**Product**
A radio-controlled flapping-wing aircraft (ornithopter) for flying in a living room.

**Who needs it, and why**
Indoor flyers and science teachers want a craft that turns in a small room and does no harm when it touches a person or a lamp.

**Targets**
- Flying mass: 1.0 g
- Span: 100 mm nominal with the wings at rest
- Storage: fits a box 120 mm wide and 90 mm long at any wing position. A soft aerial may be coiled.
- Flight time: 3 minutes a charge
- Power: 3.7 V nominal, 0.4 W in level flight
- Control: climb, sink and turns both ways. It flies straight when the stick is released.

**Loads and use**
- Each wing carries a downstroke peak of 0.02 N.
- The drive survives a wing held still at full throttle.
- Landing puts an upward push of 0.1 N on the lowest point.
- Dry, still indoor air. Hand-launched; it need not stand or taxi.

**Must work with**
- Our 868 MHz transmitter. The wings stop when the signal is lost.
- Our 4.2 V, 10 mA charger. Its plus lead ends in a slit tube, 0.5 mm outside, that grips a 0.2 mm pin. Its minus lead ends in a clip with 0.8 mm jaws, which must not reach the plus contact.
- The user can disconnect the power between flights.

**Volume and cost**
- 20 a year
- Selling price about €600; material and bought parts at most €150 each
- Tooling at most €400 for the whole product

**Maker**
A small precision model workshop. One person assembles at the bench. It has no carbon-fibre sheet.

The designer's answer:

**What one gram has to carry**

The craft weighs 0.01 N, and each wing peaks at twice that. The brief's 0.4 W for three minutes is 20 mWh, or 5.4 mAh at 3.7 V. A 10 mAh pouch cell covers this and weighs 0.30 g. A 3.2 mm coreless motor takes another 0.27 g. That leaves about 0.43 g for everything else, so an extra function should use a piece that is already there where it can.

I estimate that level flight at 1.0 g takes 35 beats a second and 0.43 mN m at the crank. Both figures need a flight test.

**One crank for two wings**

Two geared cranks would give equal strokes, but a second gear with its axle and pin costs about 0.05 g, 5% of the craft. I use one crank and one connecting rod. The rod works the inner ends of both wing levers, which cross on a common pin.

The crank radius is 3.7 mm and the levers are 9.3 mm long. The left wing swings about 47°, from 31° up to 16° down. The lever ends move on arcs that part, so the right lever has a slot. Its pin travels from 7.9 to 10.2 mm from the right hinge. The right wing therefore reaches only 13° down. The steering must trim out the 3° difference; how much of its travel that takes is to be tested.

**Ten to one in a single mesh**

The motor gives 0.135 mN m at stall, so it cannot drive the crank directly. At 10:1 and 85% efficiency it gives 0.52 mN m at 35 beats a second, on 3.3 V with a warm winding.

A nine-tooth pinion would need a 90-tooth gear, over 27 mm across at module 0.3. Six teeth on 60 keep the gear to 18.5 mm. A 25° pressure angle and a profile shift of 0.45 leave the pinion almost free of undercut.

The pinion is acetal. A mould for it would exceed the €400 tooling limit many times over, so it is hobbed. The gear is phenolic laminate, with rim and spokes of 0.3 mm. The land from hub to crank pin stays 0.5 mm thick. With wing inertia, I estimate 0.55 N in the rod at full throttle, acting 2.45 mm ahead of that land's middle plane. The 1.5 mm neck then bears 0.55 × 2.45 / 0.0625 = 22 MPa.

**Keeping the teeth engaged**

The centres are set at 9.965 mm. The teeth bottom at 9.91 mm (9.25 + 0.66), and continuous contact ends at 10.018 mm. That leaves about 0.05 mm each way, while the rod shakes the axle at every beat.

The gear overhangs its 4.8 mm bush by 1.1 mm. With 0.03 mm of play it moves 0.015 × (1 + 2.2/4.8) = 0.022 mm each way. The 0.05 mm play of the other pivots would give 0.036 mm. Bending adds an estimated 0.026 mm at part throttle, so the looser fit would pass both limits. Each axle bush is gauged and paired with its axle. The motor can shift 0.05 mm each way in its ring, so the mesh is set by hand before bonding.

**A nose frame that resists twist**

One plate carries the axle, motor, both rods and the wing hinges. Each hinge takes half the rod's force plus the wing's own, about 0.38 N, up to 4.9 mm ahead of the plate's middle plane. The arms are 0.7 × 0.5 mm and about 9 mm long. In 7075 aluminium they twist about 2°: 0.38 × 4.9 × 9 / (26,900 × 0.016). Phenolic has roughly a tenth of the stiffness and would let the wings wander. Carbon sheet is not available, so this plate is aluminium. The other plates are phenolic, at half the density.

A rear spine of 0.5 × 0.5 mm stiffens the stem between axle and motor. Beside it the stem is pocketed to 0.15 mm.

**Wings as sails**

Each wing is a film held at its leading edge, so it twists on each stroke and drives the craft forward. A 0.4 mm carbon spar bends about 1.2 mm at the tip under 0.02 N spread along it. A 0.3 mm spar would bend 3.8 mm, and 0.5 mm spars would add 10 mg a pair.

The film is 20 micron nylon, formed warm to its camber and bonded to three bowed carbon ribs of 0.2 mm. Polyester of that thickness would weigh over a fifth more. Thinner film could save up to 40 mg, but this shop cannot hold its camber true.

**Steering by the rear wing roots**

A moving tail would put the actuator about 10 mm further aft, or need a pushrod. The films need a rear anchor anyway, so I hang their corners on a rocker across the top rod. It tilts 10° each way, lowering one root and raising the other.

A magnet on the rocker swings between two coils. They give about 24 µN m at either stop, against an estimated 12 from the wings and 6 from a second magnet that recentres the rocker. The slot in the coil housing forms the stops.

**Rods, tail and skid**

Two 0.5 mm carbon rods join the nose frame to a rear post. The lower one slopes at 21° and reaches forward to a PVC skid tip. The landing push puts 0.1 × 8.55 / 0.0123 = 70 MPa in it.

The box length leaves room for a fan tail of about 35 mm, raised 24.5°. Three V-grooves in its socket set the fan and its rise, so neither is judged by eye.

**Power, radio and wires**

The board stands on the lower rod, and the cell is taped to the left face of the rear post. The controller cuts the motor when it stalls, or when the signal or the cell fails. The cell is bare, so the user pulls the power lead off a bronze pin inside a red sleeve. That lead ends in a slit tube like the charger's and shares the charging pin. A hook of its own would be a second contact at plus, open to the minus clip. The cell's plus tab would be another, so it is lacquered once the pin is soldered on.

Enamelled leads are tacked to the rods. Copper serves the coils and the power plug, whose lead flexes; copper-clad aluminium serves the rest.

**Making twenty a year**

Plates are routed or laser-cut, and small round pieces are turned. Carbon rods arrive cut to length. No piece needs an injection mould, but the wing films need warm forms. Inside corners of the routed outlines carry a 0.6 mm radius for the cutter. Thin bushes are turned from blanks that are drilled first.

**Assembly and service**

Bushes go into the nose frame first, then rods, post and coils in a squaring jig. Next come the motor, gear, wing levers and connecting rod. The rocker slides on before the tail closes the top rod. Board and cell follow, then the films and their upper collars.

The cell sits on peelable tape. Replacing it means cutting the clip's glue and unsoldering the leads.

**Check against the brief**

- **Mass, 1.0 g:** missed. I estimate 1.12 g with glue, leads and board parts. Thinner film would save a third of the excess at most, so will the buyer accept 1.12 g?
- **Span, 100 mm:** met, 100.3 mm at rest.
- **Box:** met, about 105 mm across with wings level and 78.5 mm long, aerial coiled.
- **Three minutes:** to be tested. At 1.12 g the craft draws about 0.127 A, or 6.3 mAh. But the motor needs 3.25 V, and I assume only 3.3 V from the loaded cell.
- **3.7 V, 0.4 W:** voltage met; power missed at an estimated 0.42 W. The extra mass causes this, so the buyer must be asked about 0.42 W too.
- **Control and straight flight:** to be tested. Climb has only that last 0.05 V in hand, so it needs a lighter craft or a cell that sags less.
- **No harm on touch:** not shown. The spars end in bare 0.4 mm carbon and need soft tips, which aren't in the model yet.
- **Wing peak:** spar met, at most 136 MPa even with all 0.02 N at the tip. Pultruded carbon stands over 1,000, and about half that in fatigue. The whole drive is to be tested.
- **Held wing:** to be tested. Rod force is 0.31 N at mid-stroke but climbs near the ends, and that peak must be worked out. A stalled motor draws 3.7 / 15 = 0.25 A, above the cell's 0.2 A continuous rating, so the controller senses the current and cuts the motor. Radio and coils then draw 0.06 A. The delay that lets the motor start is still to be tested.
- **Landing push:** rod met, 70 MPa against over 1,000; the joints are to be tested.
- **Transmitter and signal loss:** to be tested.
- **Disconnection:** met by the slit tube, which pulls off its pin. Its hold in flight is to be tested.
- **Charger:** met at the pin. The minus clip's 0.8 mm jaws cannot enter the sleeve's 0.6 mm mouth. A jaw's square corner gets 0.6 / 2 = 0.3 mm in, and the pin ends 0.5 mm in. Lacquer covers the tab and the rest of the wire; whether it withstands a closing jaw is to be tested.
- **Volume:** the processes suit 20 a year.
- **Cost:** not costed; the €150, €400 and €600 all need quotes before release. Turning and bought rod serve the tooling limit, but a 25° hob is a special, and film forms and jigs count too.

Four weak spots remain. The nose frame's arms reach an estimated 127 MPa, against about 130 MPa for anodised 7075 in fatigue, so they must be widened. At full throttle the mesh may pass its limits by a few microns: the axle must be stiffened or its overhang cut. The rocker and connecting rod will break if gripped, so a launching grip must be marked, and the crank pin turns at the nose, where a wall or a face can meet it. In an open keeper it would end bare, only 0.2 mm behind the skid tip. So the pin stops short and its keeper closes over it as a round cap, 0.5 mm behind the tip. The bond is 0.75 mm long instead of 1.4 and has to be tested, and the blow of so narrow a cap on an eye measured.

design.py (build123d, millimetres) builds the pieces and their assembly, and ends with product, the parts list, where each made piece names the folder of its shop programs. Its other words: bodies: what moves as one, the first standing still; joins: how the copies of a body hold; joints: a tree, each at 0 in the pose drawn; holds_by: the pair that keeps a setting, or hand, or load; stops: copies that meet at the end of a range; loops: pins that close a linkage; couples: gears, screws, belts and cables; cables: drawn only; order: each copy with the way it comes from, and how far; show: about six seconds of the product at work; stands: false if it is held, hung or bolted down; comes_out: pulls right out; along: threaded on before the wire is fixed; slings: cloth or cord fast to two bodies; yearly: how many are made in a year; spec: the ratings, loads, sizes and flows of such a product; drives: what moves each axis. Part 1 of 2:

FILE: design.py
"""One-gram radio-controlled ornithopter. x runs aft from the nose frame, the left wing lies at -y."""
import math

from build123d import *


FRAME_STOCK, PLATE_STOCK = "aluminium 7075-T6", "phenolic laminate"
ROD_DENSITY = 0.00155  # grams a mm3 of pultruded carbon
PLATE, NOSE_T = 0.5, 0.5  # the overhung wing hinges twist the nose frame's yoke both ways at each beat
BLEND = 0.6  # inside corners of the routed plates
EYE_D = 2.0  # the eyes of frame and levers, and the connecting rod's small end
PLAY = 0.05  # running fits, glued seats and end float

# Pivots
PIN_D = 0.5
PIN_HOLE = PIN_D + PLAY
AXLE_BORE = PIN_D + 0.03  # closer than the other pivots, since the gear overhangs its bush and the mesh takes up this play
PIVOT_PIN_L, CRANK_PIN_L = 7.5, 5.3
AXLE_BUSH_L, SHORT_BUSH_L = 4.8, 2.35
BUSH_HOLE, BOSS_D = 1.2, 2.2
# Each bush is centred by its seat, and stopped and squared by a flange that is bonded to the plate
SEAT_PLAY, LEAD_IN, FLANGE_T = 0.03, 0.08, 0.3
BUSH_D = BUSH_HOLE - SEAT_PLAY
HUB_D, KEEPER_D, KEEPER_L = 1.6, 1.1, 1.4
CAP_L, CAP_BORE = 1.2, 0.8  # the crank pin's keeper is closed and round in front, where a wall or a face can meet it
CONE_D, CONE_TIP_D, CONE_RIM, CONE_L = 1.7, 0.9, 0.3, 1.1
# The centre pin steps down toward the front: a tail in the right lever's slot, a seat in the left lever,
# a journal for the connecting rod and a nose for the retainer
CENTRE_TAIL_D, CENTRE_HOLE, JOURNAL_D = 1.2, 0.95, 0.7
RETAINER_D, RETAINER_L = 1.6, 0.5
EDGE_BREAK = 0.1

# Frame
ROD_D, TOP_ROD_X = 0.5, -0.5
KEEL_ANGLE, KEEL_DROP = 21, 8.8  # the lower rod's slope, and its depth under the gear axle at the nose frame
SKID_X, KEEL_END_X = -8.8, 23.1
SKID_D, SKID_L, SKID_LAP = 1.0, 3.5, 3.0
KEEL_SLOPE = math.tan(math.radians(KEEL_ANGLE))
KEEL_COS = math.cos(math.radians(KEEL_ANGLE))
GEAR_Z = KEEL_DROP - SKID_X * KEEL_SLOPE + SKID_D / 2 * KEEL_COS
KEEL_L = round((KEEL_END_X - SKID_X) / KEEL_COS - SKID_L + SKID_LAP, 1)
HINGE_Y, HINGE_RISE = 8.6, 15.4
HINGE_Z = GEAR_Z + HINGE_RISE
CROTCH_RISE, ARM_W = 13.0, 0.7
RING_D = 4.2
FOOT_D, KEEL_HOLE = 1.4, 0.8  # the foot closes round the lower rod
STEM_TOP_W, STEM_W, LEG_W, NECK_W = 2.0, 1.3, 0.8, 0.9
# A spine on the stem's rear face, from the axle's seat to the motor's, holds the mesh against the connecting rod's push and pull
SPINE_W, SPINE_H = 0.5, 0.5
WEB_T, POCKET_W, POCKET_FROM, POCKET_TO = 0.15, 1.0, 1.5, 6.9  # beside the spine the stem is pocketed from behind, for lightness
GUSSET_L, GUSSET_H, GUSSET_TIP = 1.9, 1.7, 0.2
POST_X, POST_W = 22.3, 0.55
POST_FLARE, POST_FLARE_H, POST_LAND, POST_STOP_H = 1.5, 2.0, 0.35, 1.0
POST_REBATE, POST_LEDGE = 0.3, 0.4  # each rod lies in a rebate of the rear post
POST_LEFT = ROD_D / 2 - POST_REBATE
POST_RIGHT = POST_LEFT + PLATE

# Gear stage: 6 to 60 teeth. The steep flanks and the shift keep so small a pinion from being undercut.
# The connecting rod moves the axle both ways at each beat, so the mesh is set with the axle in the middle of its play
MODULE, PRESSURE_ANGLE, BACKLASH, MESH_PLAY = 0.3, 25, 0.02, 0.02
GEAR_TEETH, GEAR_SHIFT, GEAR_D = 60, -0.3, 18.5
PINION_TEETH, PINION_SHIFT, PINION_D, PINION_L = 6, 0.45, 2.5, 1.6  # the tips are long enough to keep a tooth in mesh throughout
RATIO = GEAR_TEETH / PINION_TEETH
MESH = MODULE * ((GEAR_TEETH + PINION_TEETH) / 2 + GEAR_SHIFT + PINION_SHIFT) + MESH_PLAY
GEAR_X, PINION_X = -3.25, -3.55  # front faces; the levers and their pin pass ahead of the pinion
RIM_BORE, SPOKES, SPOKE_W, GEAR_HUB_D = 16.2, 5, 0.65, 2.6
GEAR_T, CRANK_NECK_W = 0.3, 1.5  # rim and spokes are faced down from behind; hub, crank boss and the neck between them stay thick
CRANK_R, CRANK_ANGLE = 3.7, 193  # from +y toward +z

# Motor
MOTOR_D, MOTOR_L, MOTOR_X = 3.2, 8.5, -0.5
MOTOR_BOSS_D, MOTOR_BOSS_L, MOTOR_CAP_D, MOTOR_CAP_L = 1.7, 1.0, 2.8, 0.5
TERMINAL_D, TERMINAL_L, TERMINAL_R = 0.7, 0.4, 0.95
SHAFT_D, SHAFT_L = 0.5, 5.0
PINION_BORE, KNURL_RISE, KNURL_TEETH = SHAFT_D, 0.04, 12  # the knurl bites into the pinion
MOTOR_Z = GEAR_Z + MESH
MESH_SETTING = 0.05  # the motor shifts so far each way in its ring, to set the mesh before it is bonded
TOP_RISE = MESH + MOTOR_D / 2 + MESH_SETTING + ROD_D / 2
TOP_Z = GEAR_Z + TOP_RISE

# Wing levers
SPAR_X, LEVER_GAP = -4.55, 0.2
HUB_L = PLATE + LEVER_GAP
LEVER_L, LEVER_ANGLE = 9.3, 14  # hinge to centre pin, and the angle of that line to the spar
SLOT_FROM, SLOT_TO, SLOT_W = 7.6, 10.5, CENTRE_TAIL_D + PLAY  # in the right lever, from its hinge: the two levers' arcs part
LEVER_W, LEVER_OUT, LEVER_RISE, LUG_W = 1.1, 0.7, 1.9, 1.5
SPAR_D, SPAR_RISE, SPAR_IN, SPAR_OUT = 0.4, 1.55, 4.0, 44.0
REBATE_W, REBATE_RUN_OUT, REBATE_DEPTH = 1.0, 0.5, (SPAR_D - LEVER_GAP) / 2
DIHEDRAL = 17
CONROD_W = 0.7

# Wings: sizes on the flat film, aft of the spar and outward of the hinge
FILM, TAPE = 0.8 * THOU, 0.03
INCIDENCE = 4
FILM_ROOT, FILM_BELLY, FILM_SHOULDER, FILM_CORNER = 2.2, (21, 34.4), (29.5, 15.4), (32, -4.4)
HEM_FROM, HEM_LAP, HEM_R = 2.8, 0.2, 0.1  # the film goes round the spar in two folds, and glue fills their corners
# The sail's drape. Each wave begins on a line and curves the film to the left of it: point, direction, radius, angle (upward positive)
CAMBER = [((0.2, 44), -89.5, 20, -5), ((2.2, 44), -85.5, 20, 3), ((3.8, 44), -50.5, 25, 15)]
WRINKLES = [((30.5, 11), 203.5, 7, 25), ((31, 6.5), 203, 5, -20), ((31.5, 3.5), 202, 5, 12)]
WAVE_STEPS, RIB_STEPS = 10, 18
RIB_D = 0.2
LONG_RIB, SHORT_RIB, ROOT_RIB = ((2.4, 5.5), 69, 35.8), ((3.8, 5.6), 49, 31.6), ((2.9, 4.8), 22, 28.5)  # inner end, direction, length
TIP_PATCH, TIP_PATCH_AT, TAPE_GUM = (4.2, 3.4), (2.4, 41.6), 0.02
# The rear root corner hangs on the rocker's pin by a crosswise slot, between two collars. The slot's flank holds it aft;
# its length and the wrinkles give the slack that the bottom of the stroke takes up at full steering
FILM_HOLE, FILM_SLIP = 0.45, 1.8

# Steering
ROCKER_X, ROCKER_T, ROCKER_SPAN, ROCKER_W, ROCKER_RANGE = 25.6, 0.8, 17.8, 0.8, 10
WING_PIN_Y, WING_PIN_D, WING_PIN_L = 7.2, 0.4, 6.5
WING_PIN_HOLE = WING_PIN_D + PLAY
COLLAR_D, COLLAR_T, COLLAR_NECK_D, COLLAR_L, COLLAR_GAP = 2.2, 0.3, 0.8, 0.75, 0.55
# The hanger's magnet swings between two opposed coils, so that it is pushed alike both ways
COIL_X, COIL_DROP, COIL_D, COIL_BORE, COIL_L, COIL_GAP = 28.2, 5.0, 3.8, 3.0, 1.0, 2.2
MAGNET_D, MAGNET_L = 1.5, 1.5
MAGNET_Y = POST_LEFT + COIL_L + COIL_GAP / 2
HANGER_W, HANGER_EYE_D, HANGER_HEAD, HANGER_R, SHOULDER_H = 0.6, 2.1, 1.5, 0.3, 1.4
# An offcut of thin tube holds the outer coil, and the two sides of its slot are the rocker's stops
HOUSING_D, STOP_GAP, STOP_WAY = 4.3, 1.7, 45
SEAT_D, SEAT_NECK_W = 4.6, 1.6
# A second magnet stands beside the first at neutral, poled the other way, and centres the rocker
BIAS_D, BIAS_L, BIAS_AHEAD, STUD_D, STUD_HOLE = 1.0, 0.5, 3.6, 1.5, 0.8

# Tail
SOCKET_X, SOCKET_L, SOCKET_D, SOCKET_DEPTH = 35.9, 3.6, 0.95, 1.4
SOCKET_HEAD_D, SOCKET_HEAD_L = 1.3, 2.1
FAN_X, FAN_DROP = 37.6, 0.75  # where the tail rods' lines meet, under the top rod
TAIL_ANGLE, TAIL_FAN = 24.5, 28.5
TAIL_ROD_D, TAIL_ROD_FROM, TAIL_EDGE_L, TAIL_MIDDLE_L, TAIL_FILM_FROM = 0.3, 0.65, 36.3, 34.4, 3.5
TAIL_FILM = 0.003  # polyester, which the three rods hold flat
VEE_ANGLE, VEE_DEPTH = 60, 0.35  # a groove in the socket beds each rod and sets the fan
VEE_SEAT = TAIL_ROD_D / 2 / math.sin(math.radians(VEE_ANGLE / 2))
TOP_ROD_L = SOCKET_X + SOCKET_DEPTH - TOP_ROD_X

# Receiver and cell
BOARD_L, BOARD_W, BOARD_T, BOARD_X = 10.0, 5.4, 0.22, 9.0
BOARD_PADS = {"motor +": (0.65, 1.6), "motor -": (0.65, 0.7), "cell +": (0.65, 3.8), "cell -": (0.65, 4.7),
              "coil a": (7.65, 4.75), "coil b": (8.45, 4.75), "aerial": (9.3, 4.7)}
CELL_X, CELL_RISE, CELL_L, CELL_H, CELL_T = 22.6, 1.2, 9.0, 9.4, 1.6
CELL_EDGE_R, SEAL_L, SEAL_T, SEAL_FOLD, SEAL_H, FOLD_D = 0.4, 2.6, 0.5, 0.8, 1.3, 0.9
CELL_TAPE = (8.2, 4.4, 0.05)  # double-sided: it keeps the pouch off the post and the coil, and lets it be peeled off
CLIP_X, CLIP_L, CLIP_WALL, CLIP_LIP = 22.9, 1.8, 0.4, 0.6
TAB_L, TAB_W, TAB_T, TAB_PITCH = 1.6, 1.2, 0.1, 5.4  # folded back on the end seal
WIRE_D, WIRE_RISE, WIRE_FOOT, CHARGE_LEG = 0.2, 20, 0.7, 7.0
RED_SLEEVE_D, RED_SLEEVE_BORE, RED_SLEEVE_L, RED_SLEEVE_MOUTH = 1.0, 0.4, 3.1, (0.6, 2.1)
PIN_INSET = 0.5  # the plus wire ends so far inside the sleeve, beyond the reach of a clip's corner
# The plug is a slit tube like the charger's; its prongs are pinched a little tighter than the pin
PLUG_D, PLUG_L, PLUG_SLIT, PLUG_NIP = 0.5, 3.0, 0.1, 0.002
PLUG_BORE = (WIRE_D - PLUG_NIP, 2.0)
LEAD_D, COIL_LEAD_D, AERIAL_D = 0.12, 0.06, 0.1

BASE = (Align.CENTER, Align.CENTER, Align.MIN)


def polar(r, angle):
    return Vector(r * math.cos(math.radians(angle)), r * math.sin(math.radians(angle)))


def keel_z(x):
    return GEAR_Z - KEEL_DROP + x * KEEL_SLOPE


def across(x, y, z, turn=0, way=1):
    """A place whose Z runs aft (way 1) or forward (-1), turned about that axis."""
    return Plane((x, y, z), x_dir=(0, way, 0), z_dir=(way, 0, 0)).location * Rot(0, 0, turn)


def upright(x, y, z, turn=0):
    """A place in a fore-and-aft plane: X aft, Y up, Z to the left."""
    return Plane((x, y, z), x_dir=(1, 0, 0), z_dir=(0, -1, 0)).location * Rot(0, 0, turn)


def on_keel(x):
    return Pos(x, 0, keel_z(x)) * Rot(0, 90 - KEEL_ANGLE, 0)


def heading(v):
    return math.degrees(math.atan2(v.Y, v.X))


# The linkage as it stands, in the y-z plane
CRANK_AT = Vector(0, GEAR_Z) + polar(CRANK_R, CRANK_ANGLE)
CENTRE_AT = Vector(-HINGE_Y, HINGE_Z) + polar(LEVER_L, LEVER_ANGLE - DIHEDRAL)
CONROD_L = (CENTRE_AT - CRANK_AT).length
SLOT_WAY = (Vector(HINGE_Y, HINGE_Z) - CENTRE_AT).normalized()
WING_ANGLE = {-1: DIHEDRAL, 1: LEVER_ANGLE + heading(SLOT_WAY)}
LEVERS_FRONT = SPAR_X - LEVER_GAP / 2 - PLATE
LEVERS_REAR = SPAR_X + LEVER_GAP / 2 + PLATE
CONROD_X = LEVERS_FRONT - PLAY - PLATE
BIG_END_REAR = CONROD_X + PLATE + FLANGE_T
SPACER_L = GEAR_X - BIG_END_REAR - PLAY
AXLE_BUSH_X = GEAR_X + PLATE + HUB_L + PLAY
SPINE_REAR = NOSE_T / 2 + SPINE_H
HINGE_BUSH_X = LEVERS_REAR + PLAY
ROCKER_BUSH_X = ROCKER_X - ROCKER_T / 2 - FLANGE_T
LONG_BUSH_L = NOSE_T / 2 + FLANGE_T - HINGE_BUSH_X
COIL_Z = TOP_Z - COIL_DROP


# For each wave of the flat right film: its line, its width, and the radius of the film's middle, signed like its angle
WAVES = [(Pos(*start) * Rot(0, 0, way), math.radians(abs(angle)) * (radius + FILM / 2), math.copysign(radius + FILM / 2, angle))
         for start, way, radius, angle in CAMBER + WRINKLES]


def drape(spot):
    """How the waves carry the flat right film at that spot."""
    place = Location()
    for line, width, radius in WAVES:
        run, centre = min(max((line.inverse() * Pos(spot)).position.Y, 0), width), FILM / 2 + radius
        place *= line * Pos(0, 0, centre) * Rot(math.degrees(run / radius), 0, 0) * Pos(0, -run, -centre) * line.inverse()
    return place


def on_film(spot, above=0):
    """A spot of the flat right film as it hangs, that far above its underside."""
    return (drape(spot) * Pos(spot) * Pos(0, 0, above)).position


def spar_place(side):
    """On the spar's axis over its hinge; side is -1 for the left wing and 1 for the right."""
    return Pos(SPAR_X, side * HINGE_Y, HINGE_Z) * Rot(side * WING_ANGLE[side], 0, 0) * Pos(0, 0, SPAR_RISE)


def film_place(side):
    return spar_place(side) * Rot(0, INCIDENCE, 0) * Pos(0, 0, SPAR_D / 2)


def on_side(place, side):
    """A place on the right wing, or its mirror image on the left."""
    plane = Plane(place)
    origin, x_dir, z_dir = (Vector(v.X, side * v.Y, v.Z) for v in (plane.origin, plane.x_dir, plane.z_dir))
    return film_place(side) * Plane(origin, x_dir, z_dir).location


ROOT_PANEL = Plane(on_side(drape(Vector(FILM_CORNER)), 1))
FILM_AT_PIN = ROOT_PANEL.intersect(Axis((ROCKER_X, WING_PIN_Y, 0), (0, 0, 1)))
COLLARS_Z = FILM_AT_PIN.Z - PLAY + COLLAR_GAP / 2  # the film lies on the lower collar
PIN_ON_FILM = Vector(*tuple(ROOT_PANEL.to_local_coords(FILM_AT_PIN))[:2])


def bar(a, b, width):
    """The sketch of a round-ended bar from a to b."""
    a, b = Vector(a), Vector(b)
    with BuildSketch() as sketch:
        with Locations((a + b) / 2):
            SlotCenterToCenter((b - a).length, width, rotation=heading(b - a))
    return sketch.sketch


def blended(sketch):
    """The outline with a radius in every inside corner."""
    return Face(sketch.face().outer_wire().offset_2d(BLEND).offset_2d(-BLEND))


def plate(outline, thickness, holes=()):
    """A routed plate with drilled holes, each (centre, diameter)."""
    with BuildPart() as part:
        extrude(outline, thickness, dir=(0, 0, 1))
        for centre, d in holes:
            with Locations(centre):
                Hole(d / 2)
    return part.part


def rod(d, length):
    with BuildPart() as part:
        Cylinder(d / 2, length, align=BASE)
    return part.part


def sleeve(d, bore, length):
    with BuildPart() as part:
        Cylinder(d / 2, length, align=BASE)
        Hole(bore / 2)
    return part.part


def turned(profile, bore=0, recess=None):
    """A turned piece from its outside profile, (radius, z) from z = 0 upward; recess: (diameter, depth) in its upper end."""
    with BuildPart() as part:
        with BuildSketch(Plane.XZ):
            Polygon((bore / 2, 0), *profile, (bore / 2, profile[-1][1]), align=None)
        revolve(axis=Axis.Z)
        if recess:
            with Locations((0, 0, profile[-1][1])):
                Hole(recess[0] / 2, recess[1])
    return part.part


def barrel(d, length):
    return [(d / 2, 0), (d / 2, length - EDGE_BREAK), (d / 2 - EDGE_BREAK, length)]


def stepped(*steps):
    """The profile of a row of (diameter, length), with a lead-in on the last."""
    profile, z = [], 0
    for d, length in steps:
        profile += [(d / 2, z), (d / 2, z + length)]
        z += length
    r = profile[-1][0]
    return [*profile[:-1], (r, z - LEAD_IN), (r - LEAD_IN, z)]


def toothed(teeth, shift, tip_d):
    """The outline of an involute gear, with a tooth on +X."""
    alpha = math.radians(PRESSURE_ANGLE)
    pitch = MODULE * teeth / 2
    base, root, tip = pitch * math.cos(alpha), pitch - MODULE * (1.25 - shift), tip_d / 2
    thick = MODULE * (math.pi / 2 + 2 * shift * math.tan(alpha)) - BACKLASH

    def half(r):
        roll = math.acos(min(base / r, 1))
        return math.degrees(thick / 2 / pitch + math.tan(alpha) - alpha - math.tan(roll) + roll)

    foot = max(base, root)
    radii = (foot, (foot + tip) / 2, tip)
    with BuildSketch() as sketch:
        with BuildLine():
            for k in range(teeth):
                at, step = 360 * k / teeth, 360 / teeth
                for flank in (-1, 1):
                    ThreePointArc(*(polar(r, at + flank * half(r)) for r in radii))
                    if root < foot:
                        Line(*(polar(r, at + flank * half(r)) for r in (root, foot)))
                ThreePointArc(*(polar(tip, at + f * half(tip)) for f in (-1, 0, 1)))
                ThreePointArc(polar(root, at + half(root)), polar(root, at + step / 2), polar(root, at + step - half(root)))
        make_face()
    return sketch.sketch


# ---- Frame ----

NOSE_HOLES = [((0, 0), BUSH_HOLE), ((-HINGE_Y, HINGE_RISE), BUSH_HOLE), ((HINGE_Y, HINGE_RISE), BUSH_HOLE),
              ((0, TOP_RISE), PIN_HOLE), ((0, -KEEL_DROP), KEEL_HOLE), ((0, MESH), MOTOR_D + 2 * MESH_SETTING)]


def nose_outline():
    with BuildSketch() as sketch:
        Circle(BOSS_D / 2)
        Polygon((-STEM_W / 2, 0), (STEM_W / 2, 0), (STEM_TOP_W / 2, MESH), (-STEM_TOP_W / 2, MESH), align=None)
        add(bar((0, 0), (0, -KEEL_DROP), LEG_W))
        add(bar((0, MESH), (0, CROTCH_RISE - NECK_W / 2), NECK_W))
        with Locations((0, MESH)):
            Circle(RING_D / 2)
        with Locations((0, -KEEL_DROP)):
            Circle(FOOT_D / 2)
        for side in (-1, 1):
            add(bar((0, CROTCH_RISE), (side * HINGE_Y, HINGE_RISE), ARM_W))
            with Locations((side * HINGE_Y, HINGE_RISE)):
                Circle(EYE_D / 2)
    return blended(sketch.sketch)


SPINE_TOP = (0, MESH - MOTOR_D / 2)
STEM_POCKETS = [[(side * (SPINE_W + POCKET_W) / 2, rise) for rise in (POCKET_FROM, POCKET_TO)] for side in (-1, 1)]


def spine_outline():
    """It ends in a boss for the axle bush and, once the ring is bored, a saddle for the motor."""
    with BuildSketch() as sketch:
        add(bar((0, 0), SPINE_TOP, SPINE_W))
        with Locations((0, 0), SPINE_TOP):
            Circle(EYE_D / 2)
    return blended(sketch.sketch)


def make_nose_frame():
    """Post and hinge yoke in one; the origin is the gear axle."""
    with BuildPart() as part:
        extrude(nose_outline(), NOSE_T, dir=(0, 0, 1))
        extrude(Pos(0, 0, NOSE_T) * spine_outline(), SPINE_H, dir=(0, 0, 1))
        for ends in STEM_POCKETS:
            extrude(Pos(0, 0, WEB_T) * bar(*ends, POCKET_W), NOSE_T - WEB_T, mode=Mode.SUBTRACT)
        for centre, d in NOSE_HOLES:
            with Locations(centre):
                Hole(d / 2)
    return part.part


def gusset_outline():
    toe = Vector(GUSSET_L, GUSSET_L * KEEL_SLOPE)
    with BuildSketch() as sketch:
        with BuildLine():
            Polyline((GUSSET_TIP, GUSSET_H), (0, GUSSET_H), (0, 0), toe, toe + Vector(0, GUSSET_TIP))
            RadiusArc(toe + Vector(0, GUSSET_TIP), (GUSSET_TIP, GUSSET_H), GUSSET_L)
        make_face()
    return sketch.face()


def make_gusset():
    return plate(gusset_outline(), PLATE)


POST_TOP = TOP_Z - ROD_D / 2
POST_FOOT = keel_z(POST_X) + ROD_D / 2 / KEEL_COS
SEAT_AT = (COIL_X - POST_X, COIL_Z - POST_FOOT)
POST_HOLES = [(SEAT_AT, COIL_D + PLAY), ((SEAT_AT[0] - BIAS_AHEAD, SEAT_AT[1]), STUD_HOLE)]
POST_REBATES = [[(place * Pos(along, side * REBATE_W / 2)).position for along in (-POST_FLARE - REBATE_W, reach)] for place, side, reach in
                ((Pos(0, POST_TOP - POST_FOOT), 1, ROCKER_X - POST_X), (Rot(0, 0, KEEL_ANGLE), -1, POST_FLARE))]


def post_outline():
    height, stop = POST_TOP - POST_FOOT, ROCKER_BUSH_X - PLAY - POST_X
    heel, ledge = KEEL_END_X - POST_X, Vector(0, POST_LEDGE)
    toe_at, heel_at = Vector(-POST_FLARE, -POST_FLARE * KEEL_SLOPE), Vector(heel, heel * KEEL_SLOPE)
    with BuildSketch() as sketch:
        Polygon(toe_at - ledge, heel_at - ledge, heel_at, (POST_W / 2, POST_FLARE_H),
                (POST_W / 2, height - POST_FLARE_H), (stop, height - POST_STOP_H), (stop, height + POST_LEDGE),
                (-POST_FLARE, height + POST_LEDGE), (-POST_FLARE, height - POST_LAND / 2), (-POST_W / 2, height - POST_FLARE),
                (-POST_W / 2, POST_FLARE / 2), toe_at + Vector(0, POST_LAND / 2), align=None)
        # Seat for the cell on its left face and the steering coils on its right
        with Locations(SEAT_AT):
            Rectangle(SEAT_AT[0], SEAT_NECK_W, align=(Align.MAX, Align.CENTER))
            Circle(SEAT_D / 2)
    return blended(sketch.sketch)


def make_rear_post():
    """The origin is its foot on the lower rod; the upper gusset ends as the rocker's front stop."""
    with BuildPart() as part:
        add(plate(post_outline(), PLATE, POST_HOLES))
        for ends in POST_REBATES:
            extrude(Pos(0, 0, PLATE) * bar(*ends, REBATE_W), -POST_REBATE, mode=Mode.SUBTRACT)
    return part.part


def make_top_rod():
    return rod(ROD_D, TOP_ROD_L)


def make_lower_rod():
    return rod(ROD_D, KEEL_L)


def make_skid_tip():
    return sleeve(SKID_D, PIN_HOLE, SKID_L)


# ---- Pivots ----

HUB_PROFILE, SPACER_PROFILE = barrel(HUB_D, HUB_L), barrel(HUB_D, SPACER_L)
KEEPER_PROFILE, RETAINER_PROFILE = barrel(KEEPER_D, KEEPER_L), barrel(RETAINER_D, RETAINER_L)
RED_SLEEVE_PROFILE = barrel(RED_SLEEVE_D, RED_SLEEVE_L)
PLUG_PROFILE = barrel(PLUG_D, PLUG_L)
COLLAR_PROFILE = [(COLLAR_D / 2, 0), (COLLAR_D / 2, COLLAR_T), (COLLAR_NECK_D / 2 + EDGE_BREAK, COLLAR_T), (COLLAR_NECK_D / 2, COLLAR_L)]
CONE_PROFILE = [(CONE_D / 2, 0), (CONE_D / 2, CONE_RIM), (CONE_TIP_D / 2, CONE_L)]
LONG_BUSH_PROFILE = stepped((EYE_D, FLANGE_T), (BUSH_D, LONG_BUSH_L - FLANGE_T))
AXLE_BUSH_PROFILE = stepped((BUSH_D, AXLE_BUSH_X + AXLE_BUSH_L - SPINE_REAR - FLANGE_T), (EYE_D, FLANGE_T), (BUSH_D, SPINE_REAR - AXLE_BUSH_X))
SHORT_BUSH_PROFILE = stepped((EYE_D, FLANGE_T), (BUSH_D, SHORT_BUSH_L - FLANGE_T))
CENTRE_PIN_PROFILE = stepped((CENTRE_TAIL_D, LEVER_GAP + PLATE + PLAY), (CENTRE_HOLE - SEAT_PLAY, PLATE + PLAY),
                             (JOURNAL_D, PLATE + PLAY), (PIN_D, RETAINER_L))


def make_long_bush():
    return turned(LONG_BUSH_PROFILE, PIN_HOLE)


def make_axle_bush():
    return turned(AXLE_BUSH_PROFILE, AXLE_BORE)


def make_short_bush():
    return turned(SHORT_BUSH_PROFILE, PIN_HOLE)


def make_pivot_pin():
    return rod(PIN_D, PIVOT_PIN_L)


def make_crank_pin():
    return rod(PIN_D, CRANK_PIN_L)


def make_hub():
    return turned(HUB_PROFILE, PIN_HOLE)


def make_crank_spacer():
    return turned(SPACER_PROFILE, PIN_HOLE)


def make_keeper():
    return turned(KEEPER_PROFILE, PIN_HOLE)


def make_crank_cap():
    """A keeper that closes over the crank pin's end; z = 0 is its round nose."""
    r = KEEPER_D / 2
    with BuildPart() as part:
        with BuildSketch(Plane.XZ):
            with BuildLine():
                Polyline((0, 0), (0, CAP_L), (r, CAP_L), (r, r))
                ThreePointArc((r, r), polar(r, -45) + Vector(0, r), (0, 0))
            make_face()
        revolve(axis=Axis.Z)
        with Locations((0, 0, CAP_L)):
            Hole(PIN_HOLE / 2, CAP_BORE)
    return part.part


def make_axle_keeper():
    return turned(CONE_PROFILE, PIN_HOLE)


def make_centre_pin():
    return turned(CENTRE_PIN_PROFILE)


def make_retainer():
    return turned(RETAINER_PROFILE, PIN_HOLE)


# ---- Flapping drive ----

GEAR_HOLES = [((0, 0), PIN_HOLE), ((CRANK_R, 0), PIN_HOLE)]


def gear_windows():
    with BuildSketch() as sketch:
        Circle(RIM_BORE / 2)
        with PolarLocations(RIM_BORE / 2, SPOKES):
            Rectangle(RIM_BORE, SPOKE_W, mode=Mode.SUBTRACT)
        Circle(GEAR_HUB_D / 2, mode=Mode.SUBTRACT)
        Rectangle(CRANK_R, CRANK_NECK_W, align=(Align.MIN, Align.CENTER), mode=Mode.SUBTRACT)
        with Locations((CRANK_R, 0)):
            Circle(EYE_D / 2, mode=Mode.SUBTRACT)
    return [Face(window.outer_wire().offset_2d(-BLEND).offset_2d(BLEND)) for window in sketch.faces()]


def crank_web():
    """The thick land that carries the crank pin's load to the axle."""
    return bar((0, 0), (CRANK_R, 0), GEAR_HUB_D).face()


def make_crank_gear():
    """The crank pin stands in a boss on the spoke along +X."""
    with BuildPart() as part:
        add(plate(toothed(GEAR_TEETH, GEAR_SHIFT, GEAR_D), GEAR_T, GEAR_HOLES))
        add(plate(crank_web(), PLATE, GEAR_HOLES))
        extrude(gear_windows(), PLATE, dir=(0, 0, 1), mode=Mode.SUBTRACT)
    return part.part


def make_pinion():
    with BuildPart() as part:
        extrude(toothed(PINION_TEETH, PINION_SHIFT, PINION_D), PINION_L, dir=(0, 0, 1))
        Hole(PINION_BORE / 2)
    return part.part


def make_motor():
    """Can, front bearing, brush cap and two terminals; z = 0 is the can's front face."""
    with BuildPart() as part:
        Cylinder(MOTOR_D / 2, MOTOR_L, align=BASE)
        chamfer(part.edges().filter_by(GeomType.CIRCLE), EDGE_BREAK)
        with Locations((0, 0, -MOTOR_BOSS_L)):
            Cylinder(MOTOR_BOSS_D / 2, MOTOR_BOSS_L, align=BASE)
        with Locations((0, 0, MOTOR_L)):
            Cylinder(MOTOR_CAP_D / 2, MOTOR_CAP_L, align=BASE)
        with Locations(*[(0, way * TERMINAL_R, MOTOR_L + MOTOR_CAP_L) for way in (-1, 1)]):
            Cylinder(TERMINAL_D / 2, TERMINAL_L, align=BASE)
        with Locations((0, 0, PINION_X - MOTOR_X)):
            Cylinder((SHAFT_D + PLAY) / 2, SHAFT_L + PLAY, align=BASE, mode=Mode.SUBTRACT)
    return part.part


def make_motor_shaft():
    """The motor is ordered with a straight knurl on its shaft's end."""
    with BuildPart() as part:
        with BuildSketch():
            Polygon(*[polar(SHAFT_D / 2 + (-1) ** k * KNURL_RISE, 180 * k / KNURL_TEETH) for k in range(2 * KNURL_TEETH)], align=None)
        extrude(amount=PINION_L)
        with Locations((0, 0, PINION_L)):
            Cylinder(SHAFT_D / 2, SHAFT_L - PINION_L, align=BASE)
    return part.part


CONROD_HOLES = [((0, 0), BUSH_HOLE), ((CONROD_L, 0), JOURNAL_D + PLAY)]


def conrod_outline():
    with BuildSketch() as sketch:
        add(bar((0, 0), (CONROD_L, 0), CONROD_W))
        Circle(BOSS_D / 2)
        with Locations((CONROD_L, 0)):
            Circle(EYE_D / 2)
    return blended(sketch.sketch)


def make_connecting_rod():
    return plate(conrod_outline(), PLATE, CONROD_HOLES)


LEVER_EYE = polar(LEVER_L, LEVER_ANGLE)
SLOT_ENDS = polar(SLOT_FROM, LEVER_ANGLE), polar(SLOT_TO, LEVER_ANGLE)
REBATE_ENDS = [(x, SPAR_RISE - SPAR_D / 2 + REBATE_W / 2) for x in (-LEVER_OUT - LEVER_W, SPAR_IN + REBATE_RUN_OUT)]


def lever_outline(slotted):
    with BuildSketch() as sketch:
        add(bar((-LEVER_OUT, SPAR_RISE), (LEVER_EYE.X, LEVER_RISE), LEVER_W))
        Rectangle(LUG_W, SPAR_RISE, align=(Align.CENTER, Align.MIN))
        Circle(EYE_D / 2)
        if slotted:
            add(bar(*SLOT_ENDS, EYE_D))
        else:
            with Locations(LEVER_EYE):
                Circle(EYE_D / 2)
    return blended(sketch.sketch)


def lever(slotted):
    """The origin is the hinge, +X points inboard; the spar lies in the rebate."""
    with BuildPart() as part:
        add(plate(lever_outline(slotted), PLATE, [((0, 0), PIN_HOLE)]))
        if slotted:
            extrude(bar(*SLOT_ENDS, SLOT_W), PLATE, mode=Mode.SUBTRACT)
        else:
            with Locations(LEVER_EYE):
                Hole(CENTRE_HOLE / 2)
        extrude(Pos(0, 0, PLATE) * bar(*REBATE_ENDS, REBATE_W), -REBATE_DEPTH, mode=Mode.SUBTRACT)
    return part.part


def make_left_lever():
    return lever(False)


def make_right_lever():
    return lever(True)


# ---- Wings ----

def film_outline():
    """The right film as it is cut, without its hem."""
    with BuildSketch() as sketch:
        with BuildLine():
            Polyline(FILM_SHOULDER, FILM_CORNER, (0, FILM_ROOT), (0, SPAR_OUT))
            ThreePointArc((0, SPAR_OUT), FILM_BELLY, FILM_SHOULDER)
        make_face()
        add(bar(PIN_ON_FILM, PIN_ON_FILM - Vector(0, FILM_SLIP), FILM_HOLE), mode=Mode.SUBTRACT)
    return sketch.face()


def wave_crest(outline, line, run):
    """The two points where the film's edges cross a line that lies that far into a wave."""
    crest = line * Edge.make_line((-2 * SPAR_OUT, run), (2 * SPAR_OUT, run))
    inside = (outline & crest).edge()
    return sorted((inside @ 0, inside @ 1), key=crest.param_at_point)


def wave_section(a, b):
    return Face(Wire.make_polygon([on_film(a), on_film(b), on_film(b, FILM), on_film(a, FILM)]))


def make_right_film():
    """The sail as it hangs at rest: its waves, the film between them, and the hem round the spar."""
    outline = film_outline()
    with BuildSketch() as between:
        add(outline)
        for line, width, _ in WAVES:
            with Locations(line):
                Rectangle(4 * SPAR_OUT, width, align=(Align.CENTER, Align.MIN), mode=Mode.SUBTRACT)
    with BuildPart() as part:
        for panel in between.faces():
            place = drape(panel.center())
            extrude(place * panel, FILM, dir=Plane(place).z_dir)
        for line, width, _ in WAVES:
            loft([wave_section(*wave_crest(outline, line, width * k / WAVE_STEPS)) for k in range(WAVE_STEPS + 1)])
        with BuildSketch(Plane.XZ.offset(-HEM_FROM)):
            with BuildLine():
                for t in (0, FILM):
                    FilletPolyline((0, t), (-SPAR_D / 2 - t, t), (-SPAR_D / 2 - t, -SPAR_D - t), (HEM_LAP, -SPAR_D - t), radius=HEM_R + t)
                Line((0, 0), (0, FILM))
                Line((HEM_LAP, -SPAR_D), (HEM_LAP, -SPAR_D - FILM))
            make_face()
        extrude(amount=SPAR_OUT - HEM_FROM, dir=(0, 1, 0))
    return part.part


def make_left_film():
    with BuildPart() as part:
        add(make_right_film())
        mirror(about=Plane.XZ, mode=Mode.REPLACE)
    return part.part


def make_spar():
    return rod(SPAR_D, SPAR_IN + SPAR_OUT)


def rib_run(start, way, length):
    """Where a rib lies under the right film, and the points of its bow in that place."""
    points = [on_film(Vector(start) + polar(length * k / RIB_STEPS, way), -RIB_D / 2) for k in range(RIB_STEPS + 1)]
    place = Pos(points[0]) * Rot(0, 0, heading(points[-1] - points[0]))
    return place, [Vector(p.X, 0, p.Z) for p in map(Plane(place).to_local_coords, points)]


def rib(row):
    """A rod that is set to its bow on the warm building form, and keeps the sail's camber."""
    with BuildPart() as part:
        with BuildLine():
            bow = Spline(rib_run(*row)[1])
        with BuildSketch(Plane(bow @ 0, z_dir=bow % 0)):
            Circle(RIB_D / 2)
        sweep(path=bow)
    return part.part


def make_long_rib():
    return rib(LONG_RIB)


def make_short_rib():
    return rib(SHORT_RIB)


def make_root_rib():
    return rib(ROOT_RIB)


TIP_FRONT, TIP_REAR = (on_film(Vector(TIP_PATCH_AT) + Vector(way * TIP_PATCH[0] / 2, 0), -TAPE - TAPE_GUM) for way in (-1, 1))
TIP_PLACE = Plane((TIP_FRONT + TIP_REAR) / 2, x_dir=TIP_REAR - TIP_FRONT, z_dir=(TIP_REAR - TIP_FRONT).cross(Vector(0, 1))).location


def make_tip_patch():
    with BuildPart() as part:
        Box(*TIP_PATCH, TAPE, align=BASE)
    return part.part


# ---- Steering ----

def rocker_outline():
    with BuildSketch() as sketch:
        Circle(BOSS_D / 2)
        Rectangle(ROCKER_SPAN, ROCKER_W)
        # Shoulder for the hanger
        Rectangle(MAGNET_Y - PLATE / 2, SHOULDER_H, align=(Align.MIN, Align.CENTER))
    return sketch.face()


def make_rocker():
    with BuildPart() as part:
        add(plate(rocker_outline(), ROCKER_T, [((0, 0), BUSH_HOLE)]))
        with Locations(*[Pos(side * WING_PIN_Y, 0, ROCKER_T / 2) * Rot(90, 0, 0) for side in (-1, 1)]):
            Cylinder(WING_PIN_HOLE / 2, 2 * ROCKER_W, mode=Mode.SUBTRACT)
    return part.part


HANGER_FOOT = (COIL_X - ROCKER_X, -COIL_DROP)


def hanger_outline():
    with BuildSketch() as sketch:
        RectangleRounded(HANGER_HEAD, HANGER_HEAD, HANGER_R)
        add(bar((0, 0), HANGER_FOOT, HANGER_W))
        with Locations(HANGER_FOOT):
            Circle(HANGER_EYE_D / 2)
        Rectangle(ROCKER_T + PLAY, ROCKER_W + PLAY, mode=Mode.SUBTRACT)
    return sketch.face()


def make_hanger():
    """Its square eye is threaded on the rocker up to the shoulder; the round one holds the magnet."""
    return plate(hanger_outline(), PLATE, [(HANGER_FOOT, MAGNET_D + PLAY)])


HOUSING_L, HOUSING_BORE = POST_LEFT + 2 * COIL_L + COIL_GAP - POST_RIGHT, COIL_D + 2 * PLAY
STOP_MIDDLE = COIL_L + COIL_GAP / 2
STUD_PROFILE = [((STUD_HOLE - PLAY) / 2, 0), ((STUD_HOLE - PLAY) / 2, PLATE), (STUD_D / 2, PLATE), (STUD_D / 2, MAGNET_Y + BIAS_L / 2 - POST_LEFT)]
STUD_CUP = (BIAS_D + PLAY, BIAS_L)


def make_coil_housing():
    """The outer coil is flush with one end; the other goes over the inner coil and seats on the rear post."""
    with BuildPart() as part:
        add(sleeve(HOUSING_D, HOUSING_BORE, HOUSING_L))
        with Locations((0, 0, STOP_MIDDLE)):
            Box(HOUSING_D, 2 * HOUSING_D, STOP_GAP, align=(Align.MIN, Align.CENTER, Align.CENTER), mode=Mode.SUBTRACT)
    return part.part


def make_magnet_stud():
    return turned(STUD_PROFILE, recess=STUD_CUP)


def make_wing_pin():
    return rod(WING_PIN_D, WING_PIN_L)


def make_collar():
    return turned(COLLAR_PROFILE, WING_PIN_HOLE)


def make_coil():
    return sleeve(COIL_D, COIL_BORE, COIL_L)


def make_magnet():
    return rod(MAGNET_D, MAGNET_L)


def make_centring_magnet():
    return rod(BIAS_D, BIAS_L)


# ---- Tail ----

# The three rods fan out in the grooves of the socket's ramp, from a point on their common plane
SOCKET_PLACE = across(SOCKET_X + SOCKET_L, 0, TOP_Z, way=-1)
FAN_CENTRE = SOCKET_PLACE.inverse() * Pos(FAN_X, 0, TOP_Z - FAN_DROP) * Rot(0, -TAIL_ANGLE, 0)
TAIL_FANS = (-TAIL_FAN, TAIL_FAN, 0)
TAIL_PLANE = SOCKET_PLACE * FAN_CENTRE * Pos(0, 0, VEE_DEPTH - VEE_SEAT)
TAIL_WAYS = [TAIL_PLANE * Rot(0, 0, fan) * Rot(0, 90, 0) * Pos(0, 0, TAIL_ROD_FROM) for fan in TAIL_FANS]
SOCKET_PROFILE = [(SOCKET_HEAD_D / 2, 0), (SOCKET_HEAD_D / 2, SOCKET_HEAD_L - 3 * EDGE_BREAK), (SOCKET_D / 2, SOCKET_HEAD_L), *barrel(SOCKET_D, SOCKET_L)[1:]]
SOCKET_BORE = (PIN_HOLE, SOCKET_DEPTH)


def make_tail_socket():
    """A slim sleeve on the end of the top rod; the ramp under its head sets the tail's angle. z = 0 is its rear end."""
    with BuildPart() as part:
        add(turned(SOCKET_PROFILE, recess=SOCKET_BORE))
        split(bisect_by=Plane(FAN_CENTRE))
        half = VEE_DEPTH * math.tan(math.radians(VEE_ANGLE / 2))
        for fan in TAIL_FANS:
            with BuildSketch(Plane(FAN_CENTRE * Rot(0, 0, fan) * Rot(90, 90, 0))):
                Polygon((0, VEE_DEPTH), (-2 * half, -VEE_DEPTH), (2 * half, -VEE_DEPTH), align=None)
            extrude(amount=SOCKET_L, mode=Mode.SUBTRACT)
        with Locations(FAN_CENTRE * Pos(0, 0, -VEE_DEPTH)):
            Cone(2 * half, 0, 2 * VEE_DEPTH, align=BASE, mode=Mode.SUBTRACT)
    return part.part


def make_tail_edge_rod():
    return rod(TAIL_ROD_D, TAIL_EDGE_L)


def make_tail_middle_rod():
    return rod(TAIL_ROD_D, TAIL_MIDDLE_L)


def make_tail_film():
    lap = Vector(0, TAIL_ROD_D / 2)
    start, tip = (polar(r, TAIL_FAN) + lap for r in (TAIL_FILM_FROM, TAIL_ROD_FROM + TAIL_EDGE_L))
    with BuildPart() as part:
        with BuildSketch():
            with BuildLine():
                Polyline((tip.X, -tip.Y), (start.X, -start.Y), start, tip)
                ThreePointArc(tip, (TAIL_ROD_FROM + TAIL_MIDDLE_L, 0), (tip.X, -tip.Y))
            make_face()
        extrude(amount=TAIL_FILM, dir=(0, 0, 1))
    return part.part


# ---- Electrics ----

def make_board():
    with BuildPart() as part:
        Box(BOARD_L, BOARD_W, BOARD_T, align=(Align.MIN, Align.MIN, Align.MIN))
    return part.part

def make_cell():
    """A foil pouch with folded side seals, an end seal and two tabs folded back on it; the origin is the middle of its front edge."""
    with BuildPart() as part:
        Box(CELL_L, CELL_H - 2 * SEAL_FOLD, CELL_T, align=(Align.MIN, Align.CENTER, Align.MIN))
        fillet(part.edges().group_by(Axis.Z)[-1] + part.edges().filter_by(Axis.Z), CELL_EDGE_R)
        with BuildSketch():
            RectangleRounded(CELL_L + SEAL_L, CELL_H, SEAL_T / 2, align=(Align.MIN, Align.CENTER))
        extrude(amount=SEAL_T)
        with BuildSketch(Plane.YZ.offset(SEAL_T / 2)):
            with Locations(*[(way * (CELL_H - SEAL_T) / 2, SEAL_H / 2) for way in (-1, 1)]):
                SlotOverall(SEAL_H, SEAL_T, rotation=90)
        extrude(amount=CELL_L + SEAL_L / 2)
        with BuildSketch(Plane.XZ):
            with Locations((CELL_L + SEAL_L - FOLD_D / 2 - TAB_T, FOLD_D / 2 + TAB_T)):
                Circle(FOLD_D / 2)
        extrude(amount=CELL_H / 2 - SEAL_FOLD, both=True)
        with Locations(*[(CELL_L + SEAL_L, way * TAB_PITCH / 2, -TAB_T) for way in (-1, 1)]):
            Box(TAB_T, TAB_W, SEAL_T / 2 + TAB_T, align=(Align.MIN, Align.CENTER, Align.MIN))
            Box(TAB_L, TAB_W, TAB_T, align=(Align.MAX, Align.CENTER, Align.MIN))
    return part.part


def make_cell_tape():
    with BuildPart() as part:
        Box(*CELL_TAPE, align=(Align.MIN, Align.CENTER, Align.MIN))
    return part.part


CLIP_W, CLIP_H = CELL_TAPE[2] + CELL_T + CLIP_WALL, CLIP_LIP + CLIP_WALL


def clip_outline():
    with BuildSketch() as sketch:
        Rectangle(CLIP_L, CLIP_W, align=(Align.MIN, Align.MIN))
    return sketch.face()


def make_cell_clip():
    """It stands out from the rear post, and its lip hooks over the cell's top corner."""
    with BuildPart() as part:
        add(plate(clip_outline(), CLIP_H))
        with Locations((0, 0, CLIP_WALL)):
            Box(CLIP_L, CLIP_W - CLIP_WALL, CLIP_LIP, align=(Align.MIN, Align.MIN, Align.MIN), mode=Mode.SUBTRACT)
    return part.part


def make_plus_wire():
    """A straight lacquered wire, soldered along the cell's plus tab, which is then lacquered too. Its tinned end is the pin for the charger and the power plug."""
    return rod(WIRE_D, WIRE_FOOT + CHARGE_LEG)


def make_red_sleeve():
    """Shrouds the plus wire's end: the charger's tubular plus contact enters its mouth, and the minus clip cannot."""
    return turned(RED_SLEEVE_PROFILE, RED_SLEEVE_BORE, RED_SLEEVE_MOUTH)


def make_power_plug():
    """A tinned slit tube, soldered by its closed end to the red lead. Pushed on the plus wire's pin, it switches the craft on."""
    with BuildPart() as part:
        add(turned(PLUG_PROFILE, recess=PLUG_BORE))
        with Locations((0, 0, PLUG_L)):
            Box(2 * PLUG_D, PLUG_SLIT, 2 * PLUG_BORE[1], mode=Mode.SUBTRACT)
    return part.part


SIDES = (-1, 1)
BOARD_PLACE = upright(BOARD_X, BOARD_T / 2, keel_z(BOARD_X) + ROD_D / 2 / KEEL_COS, KEEL_ANGLE)
CELL_PLACE = upright(CELL_X, POST_LEFT - CELL_TAPE[2], GEAR_Z + CELL_RISE + CELL_H / 2)
PLUS_TAB, MINUS_TAB = (CELL_PLACE * Pos(CELL_L + SEAL_L - TAB_L / 2, way * TAB_PITCH / 2, -TAB_T) for way in SIDES)
WIRE_PLACE = PLUS_TAB * Rot(0, 0, WIRE_RISE) * Pos(0, 0, -WIRE_D / 2)
CHARGE_END = WIRE_PLACE * Pos(CHARGE_LEG, 0) * Rot(0, 90, 0)
PLUG_PLACE = CHARGE_END * Pos(0, 0, PIN_INSET - RED_SLEEVE_MOUTH[1] + PLAY + PLUG_L) * Rot(180, 0, 0)
PINION_TURN = 270 + 180 / PINION_TEETH - RATIO * (CRANK_ANGLE - 90)

if __name__ == "__main__":
    long_bush, short_bush, pivot_pin, hub, keeper = make_long_bush(), make_short_bush(), make_pivot_pin(), make_hub(), make_keeper()
    spar, tip_patch = make_spar(), make_tip_patch()
    long_rib, short_rib, root_rib = make_long_rib(), make_short_rib(), make_root_rib()
    wing_pin, collar, coil, tail_edge_rod = make_wing_pin(), make_collar(), make_coil(), make_tail_edge_rod()
    assembly = Compound(children=[
        across(-NOSE_T / 2, 0, GEAR_Z) * make_nose_frame(),  # Nose frame-1
        across(TOP_ROD_X, 0, TOP_Z) * make_top_rod(),  # Top rod-1
        on_keel(SKID_X) * Pos(0, 0, SKID_L - SKID_LAP) * make_lower_rod(),  # Lower rod-1
        on_keel(SKID_X) * make_skid_tip(),  # Skid tip-1
        upright(NOSE_T / 2, PLATE / 2, keel_z(NOSE_T / 2) + ROD_D / 2 / KEEL_COS) * make_gusset(),  # Gusset-1
        upright(POST_X, POST_RIGHT, POST_FOOT) * make_rear_post(),  # Rear post-1
        *[across(HINGE_BUSH_X + LONG_BUSH_L, side * HINGE_Y, HINGE_Z, way=-1) * long_bush for side in SIDES],  # Long bush
        across(AXLE_BUSH_X + AXLE_BUSH_L, 0, GEAR_Z, way=-1) * make_axle_bush(),  # Axle bush-1
        across(MOTOR_X, 0, MOTOR_Z) * make_motor(),  # Motor-1
        across(PINION_X, 0, MOTOR_Z) * make_motor_shaft(),  # Motor shaft-1
        across(PINION_X, 0, MOTOR_Z, PINION_TURN) * make_pinion(),  # Pinion-1
        across(GEAR_X, 0, GEAR_Z, CRANK_ANGLE) * make_crank_gear(),  # Crank gear-1
        *[across(LEVERS_FRONT, side * HINGE_Y, HINGE_Z) * pivot_pin for side in SIDES],  # Pivot pin
        across(GEAR_X, 0, GEAR_Z) * pivot_pin,  # Pivot pin-3
        across(LEVERS_FRONT + PLATE, -HINGE_Y, HINGE_Z) * hub,  # Hub-1
        across(LEVERS_REAR - PLATE, HINGE_Y, HINGE_Z, way=-1) * hub,  # Hub-2
        across(GEAR_X + PLATE, 0, GEAR_Z) * hub,  # Hub-3
        across(AXLE_BUSH_X + AXLE_BUSH_L + PLAY, 0, GEAR_Z) * make_axle_keeper(),  # Axle keeper-1
        across(GEAR_X + PLATE, CRANK_AT.X, CRANK_AT.Y, way=-1) * make_crank_pin(),  # Crank pin-1
        across(GEAR_X, CRANK_AT.X, CRANK_AT.Y, way=-1) * make_crank_spacer(),  # Crank spacer-1
        across(BIG_END_REAR, CRANK_AT.X, CRANK_AT.Y, way=-1) * short_bush,  # Short bush-1
        across(CONROD_X, CRANK_AT.X, CRANK_AT.Y, heading(CENTRE_AT - CRANK_AT)) * make_connecting_rod(),  # Connecting rod-1
        *[across(HINGE_BUSH_X + LONG_BUSH_L + PLAY, side * HINGE_Y, HINGE_Z) * keeper for side in SIDES],  # Keeper
        across(BIG_END_REAR - SHORT_BUSH_L - PLAY - CAP_L, CRANK_AT.X, CRANK_AT.Y) * make_crank_cap(),  # Crank cap-1
        across(LEVERS_FRONT, -HINGE_Y, HINGE_Z, -WING_ANGLE[-1]) * make_left_lever(),  # Left lever-1
        across(LEVERS_REAR, HINGE_Y, HINGE_Z, -WING_ANGLE[1], way=-1) * make_right_lever(),  # Right lever-1
        across(LEVERS_REAR + PLAY, CENTRE_AT.X, CENTRE_AT.Y, way=-1) * make_centre_pin(),  # Centre pin-1
        across(CONROD_X - PLAY, CENTRE_AT.X, CENTRE_AT.Y, way=-1) * make_retainer(),  # Retainer-1
        *[spar_place(side) * Rot(-side * 90, 0, 0) * Pos(0, 0, -SPAR_IN) * spar for side in SIDES],  # Spar
        film_place(-1) * make_left_film(),  # Left film-1
        film_place(1) * make_right_film(),  # Right film-1
        *[on_side(rib_run(*LONG_RIB)[0], side) * long_rib for side in SIDES],  # Long rib
        *[on_side(rib_run(*SHORT_RIB)[0], side) * short_rib for side in SIDES],  # Short rib
        *[on_side(rib_run(*ROOT_RIB)[0], side) * root_rib for side in SIDES],  # Root rib
        *[on_side(TIP_PLACE, side) * tip_patch for side in SIDES],  # Tip patch
        across(ROCKER_X - ROCKER_T / 2, 0, TOP_Z) * make_rocker(),  # Rocker-1
        across(ROCKER_BUSH_X, 0, TOP_Z) * short_bush,  # Short bush-2
        across(ROCKER_BUSH_X + SHORT_BUSH_L + PLAY, 0, TOP_Z) * keeper,  # Rocker keeper-1
        *[Pos(ROCKER_X, side * WING_PIN_Y, TOP_Z - ROCKER_W / 2) * wing_pin for side in SIDES],  # Wing pin
        *[Pos(ROCKER_X, side * WING_PIN_Y, COLLARS_Z) * Rot(flip, 0, 0) * Pos(0, 0, COLLAR_GAP / 2) * collar for flip in (180, 0) for side in SIDES],  # Collar
        upright(ROCKER_X, MAGNET_Y + PLATE / 2, TOP_Z) * make_hanger(),  # Hanger-1
        upright(COIL_X, MAGNET_Y + MAGNET_L / 2, COIL_Z) * make_magnet(),  # Magnet-1
        *[upright(COIL_X, MAGNET_Y + (COIL_L + side * (COIL_GAP + COIL_L)) / 2, COIL_Z) * coil for side in SIDES],  # Coil
        upright(COIL_X, POST_RIGHT + HOUSING_L, COIL_Z, STOP_WAY) * make_coil_housing(),  # Coil housing-1
        upright(COIL_X - BIAS_AHEAD, POST_LEFT, COIL_Z) * Rot(180, 0, 0) * make_magnet_stud(),  # Magnet stud-1
        upright(COIL_X - BIAS_AHEAD, MAGNET_Y + BIAS_L / 2, COIL_Z) * make_centring_magnet(),  # Centring magnet-1
        SOCKET_PLACE * make_tail_socket(),  # Tail socket-1
        *[way * tail_edge_rod for way in TAIL_WAYS[:2]],  # Tail edge rod
        TAIL_WAYS[2] * make_tail_middle_rod(),  # Tail middle rod-1
        TAIL_PLANE * Pos(0, 0, -TAIL_ROD_D / 2 - TAIL_FILM) * make_tail_film(),  # Tail film-1
        BOARD_PLACE * make_board(),  # Board-1
        upright(POST_X, POST_LEFT, COIL_Z) * make_cell_tape(),  # Cell tape-1
        CELL_PLACE * make_cell(),  # Cell-1
        Pos(CLIP_X, POST_LEFT, GEAR_Z + CELL_RISE + CELL_H + CLIP_WALL) * Rot(180, 0, 0) * make_cell_clip(),  # Cell clip-1
        WIRE_PLACE * Pos(-WIRE_FOOT, 0) * Rot(0, 90, 0) * make_plus_wire(),  # Plus wire-1
        CHARGE_END * Pos(0, 0, PIN_INSET - RED_SLEEVE_L) * make_red_sleeve(),  # Red sleeve-1
        PLUG_PLACE * make_power_plug(),  # Power plug-1
    ])


def made(name, material, finish, **more):
    return {name: {"folder": name.lower().replace(" ", "_"), "material": material, "finish": finish, **more}}


def carbon_rod(name, d, length):
    return {name: {"bought": f"pultruded carbon fibre rod {d} x {length}", "material": "carbon fibre", "finish": CARBON,
                   "grams": round(ROD_DENSITY * math.pi * d * d / 4 * length, 4)}}


def lead(d, finish, points, on_plug=0):
    """A wire that runs smoothly through the points; they lie on the frame, save the last on_plug."""
    points = [Vector(p) for p in points]
    bodies = ["frame"] * (len(points) - on_plug) + ["plug"] * on_plug
    ways = [(points[min(k + 1, len(points) - 1)] - points[max(k - 1, 0)]).normalized() for k in range(len(points))]
    return {"d": d, "finish": finish, "through": [[body, list(p), list(w)] for body, p, w in zip(bodies, points, ways)]}


def pad(name, off=0.0):
    """A solder pad on the board's right face, or a point that far off it."""
    return (BOARD_PLACE * Pos(*BOARD_PADS[name], -LEAD_D / 2 - off)).position


def at(x, y, rise):
    """A point by its height over the gear axle."""
    return Vector(x, y, GEAR_Z + rise)


def terminal(way):
    return Vector(MOTOR_X + MOTOR_L + MOTOR_CAP_L + TERMINAL_L, 0, MOTOR_Z + way * TERMINAL_R)


def minus_pad(along):
    return (MINUS_TAB * Pos(0, along, -LEAD_D / 2)).position


def by_coil(y, r, angle=-30):
    """A point about the coils' axis, by its angle from aft toward the top."""
    spot = polar(r, angle)
    return Vector(COIL_X + spot.X, y, COIL_Z + spot.Y)


def coil_end(side, angle):
    """On the face that a coil turns to the magnet."""
    return by_coil(MAGNET_Y + side * (COIL_GAP - COIL_LEAD_D) / 2, (COIL_D + COIL_BORE) / 4, angle)


def coil_lead(name, side):
    """From the board to the rear post, under the housing and in through its slot."""
    y = MAGNET_Y + side * COIL_LEAD_D
    run = [p + Vector(0, side * COIL_LEAD_D, 0) for p in COIL_RUN]
    return lead(COIL_LEAD_D, "copper", [pad(name), pad(name, 0.5), *run, by_coil(y, 2.7, -60), by_coil(y, 2.4, -35),
                                        by_coil(y + side * 0.4, 1.75, -35), coil_end(side, -35)])


def glued(first, *others):
    return [[first, other, "glue"] for other in others]


def put(*copies, way, travel=10):
    return {"put": list(copies), "from": list(way), "travel": travel}


def way_of(place):
    return Plane(place).z_dir


CARBON, CLEAR_FILM, CLEAR_TAPE = "#161616 plastic", "#b9b48c clear", "#a39c90 clear"
FRONT, AFT, LEFT, RIGHT, ABOVE = (-1, 0, 0), (1, 0, 0), (0, -1, 0), (0, 1, 0), (0, 0, 1)
MOTOR_NAME = "coreless brushed motor 3.2 x 8.5 mm, 3.7 V 0.45 W, 15 ohm, knurled shaft"
STALL_TORQUE = 0.00115  # N m at the crank
COIL_RUN = [at(16.5, 0.9, 3.3), at(18.5, 0.7, 4.9), at(22.3, 0.75, 4.9), at(26.5, 1.3, 4.1)]
WINGS = {-1: ("Left", 1), 1: ("Right", 2)}


def rib_copies(n):
    return [f"{name} rib-{n}" for name in ("Long", "Short", "Root")]


def wing_copies(side):
    hand, n = WINGS[side]
    return [f"{hand} lever-1", f"{hand} film-1", *rib_copies(n), *[f"{name}-{n}" for name in ("Pivot pin", "Hub", "Keeper", "Spar", "Tip patch")]]


def wing_joins(side):
    hand, n = WINGS[side]
    return [*glued(f"Pivot pin-{n}", f"{hand} lever-1", f"Hub-{n}", f"Keeper-{n}"), *glued(f"{hand} lever-1", f"Hub-{n}", f"Spar-{n}"),
            *glued(f"{hand} film-1", f"Spar-{n}", *rib_copies(n), f"Tip patch-{n}"),
            *glued(f"Wing pin-{n}", "Rocker-1", f"Collar-{n}", f"Collar-{n + 2}")]
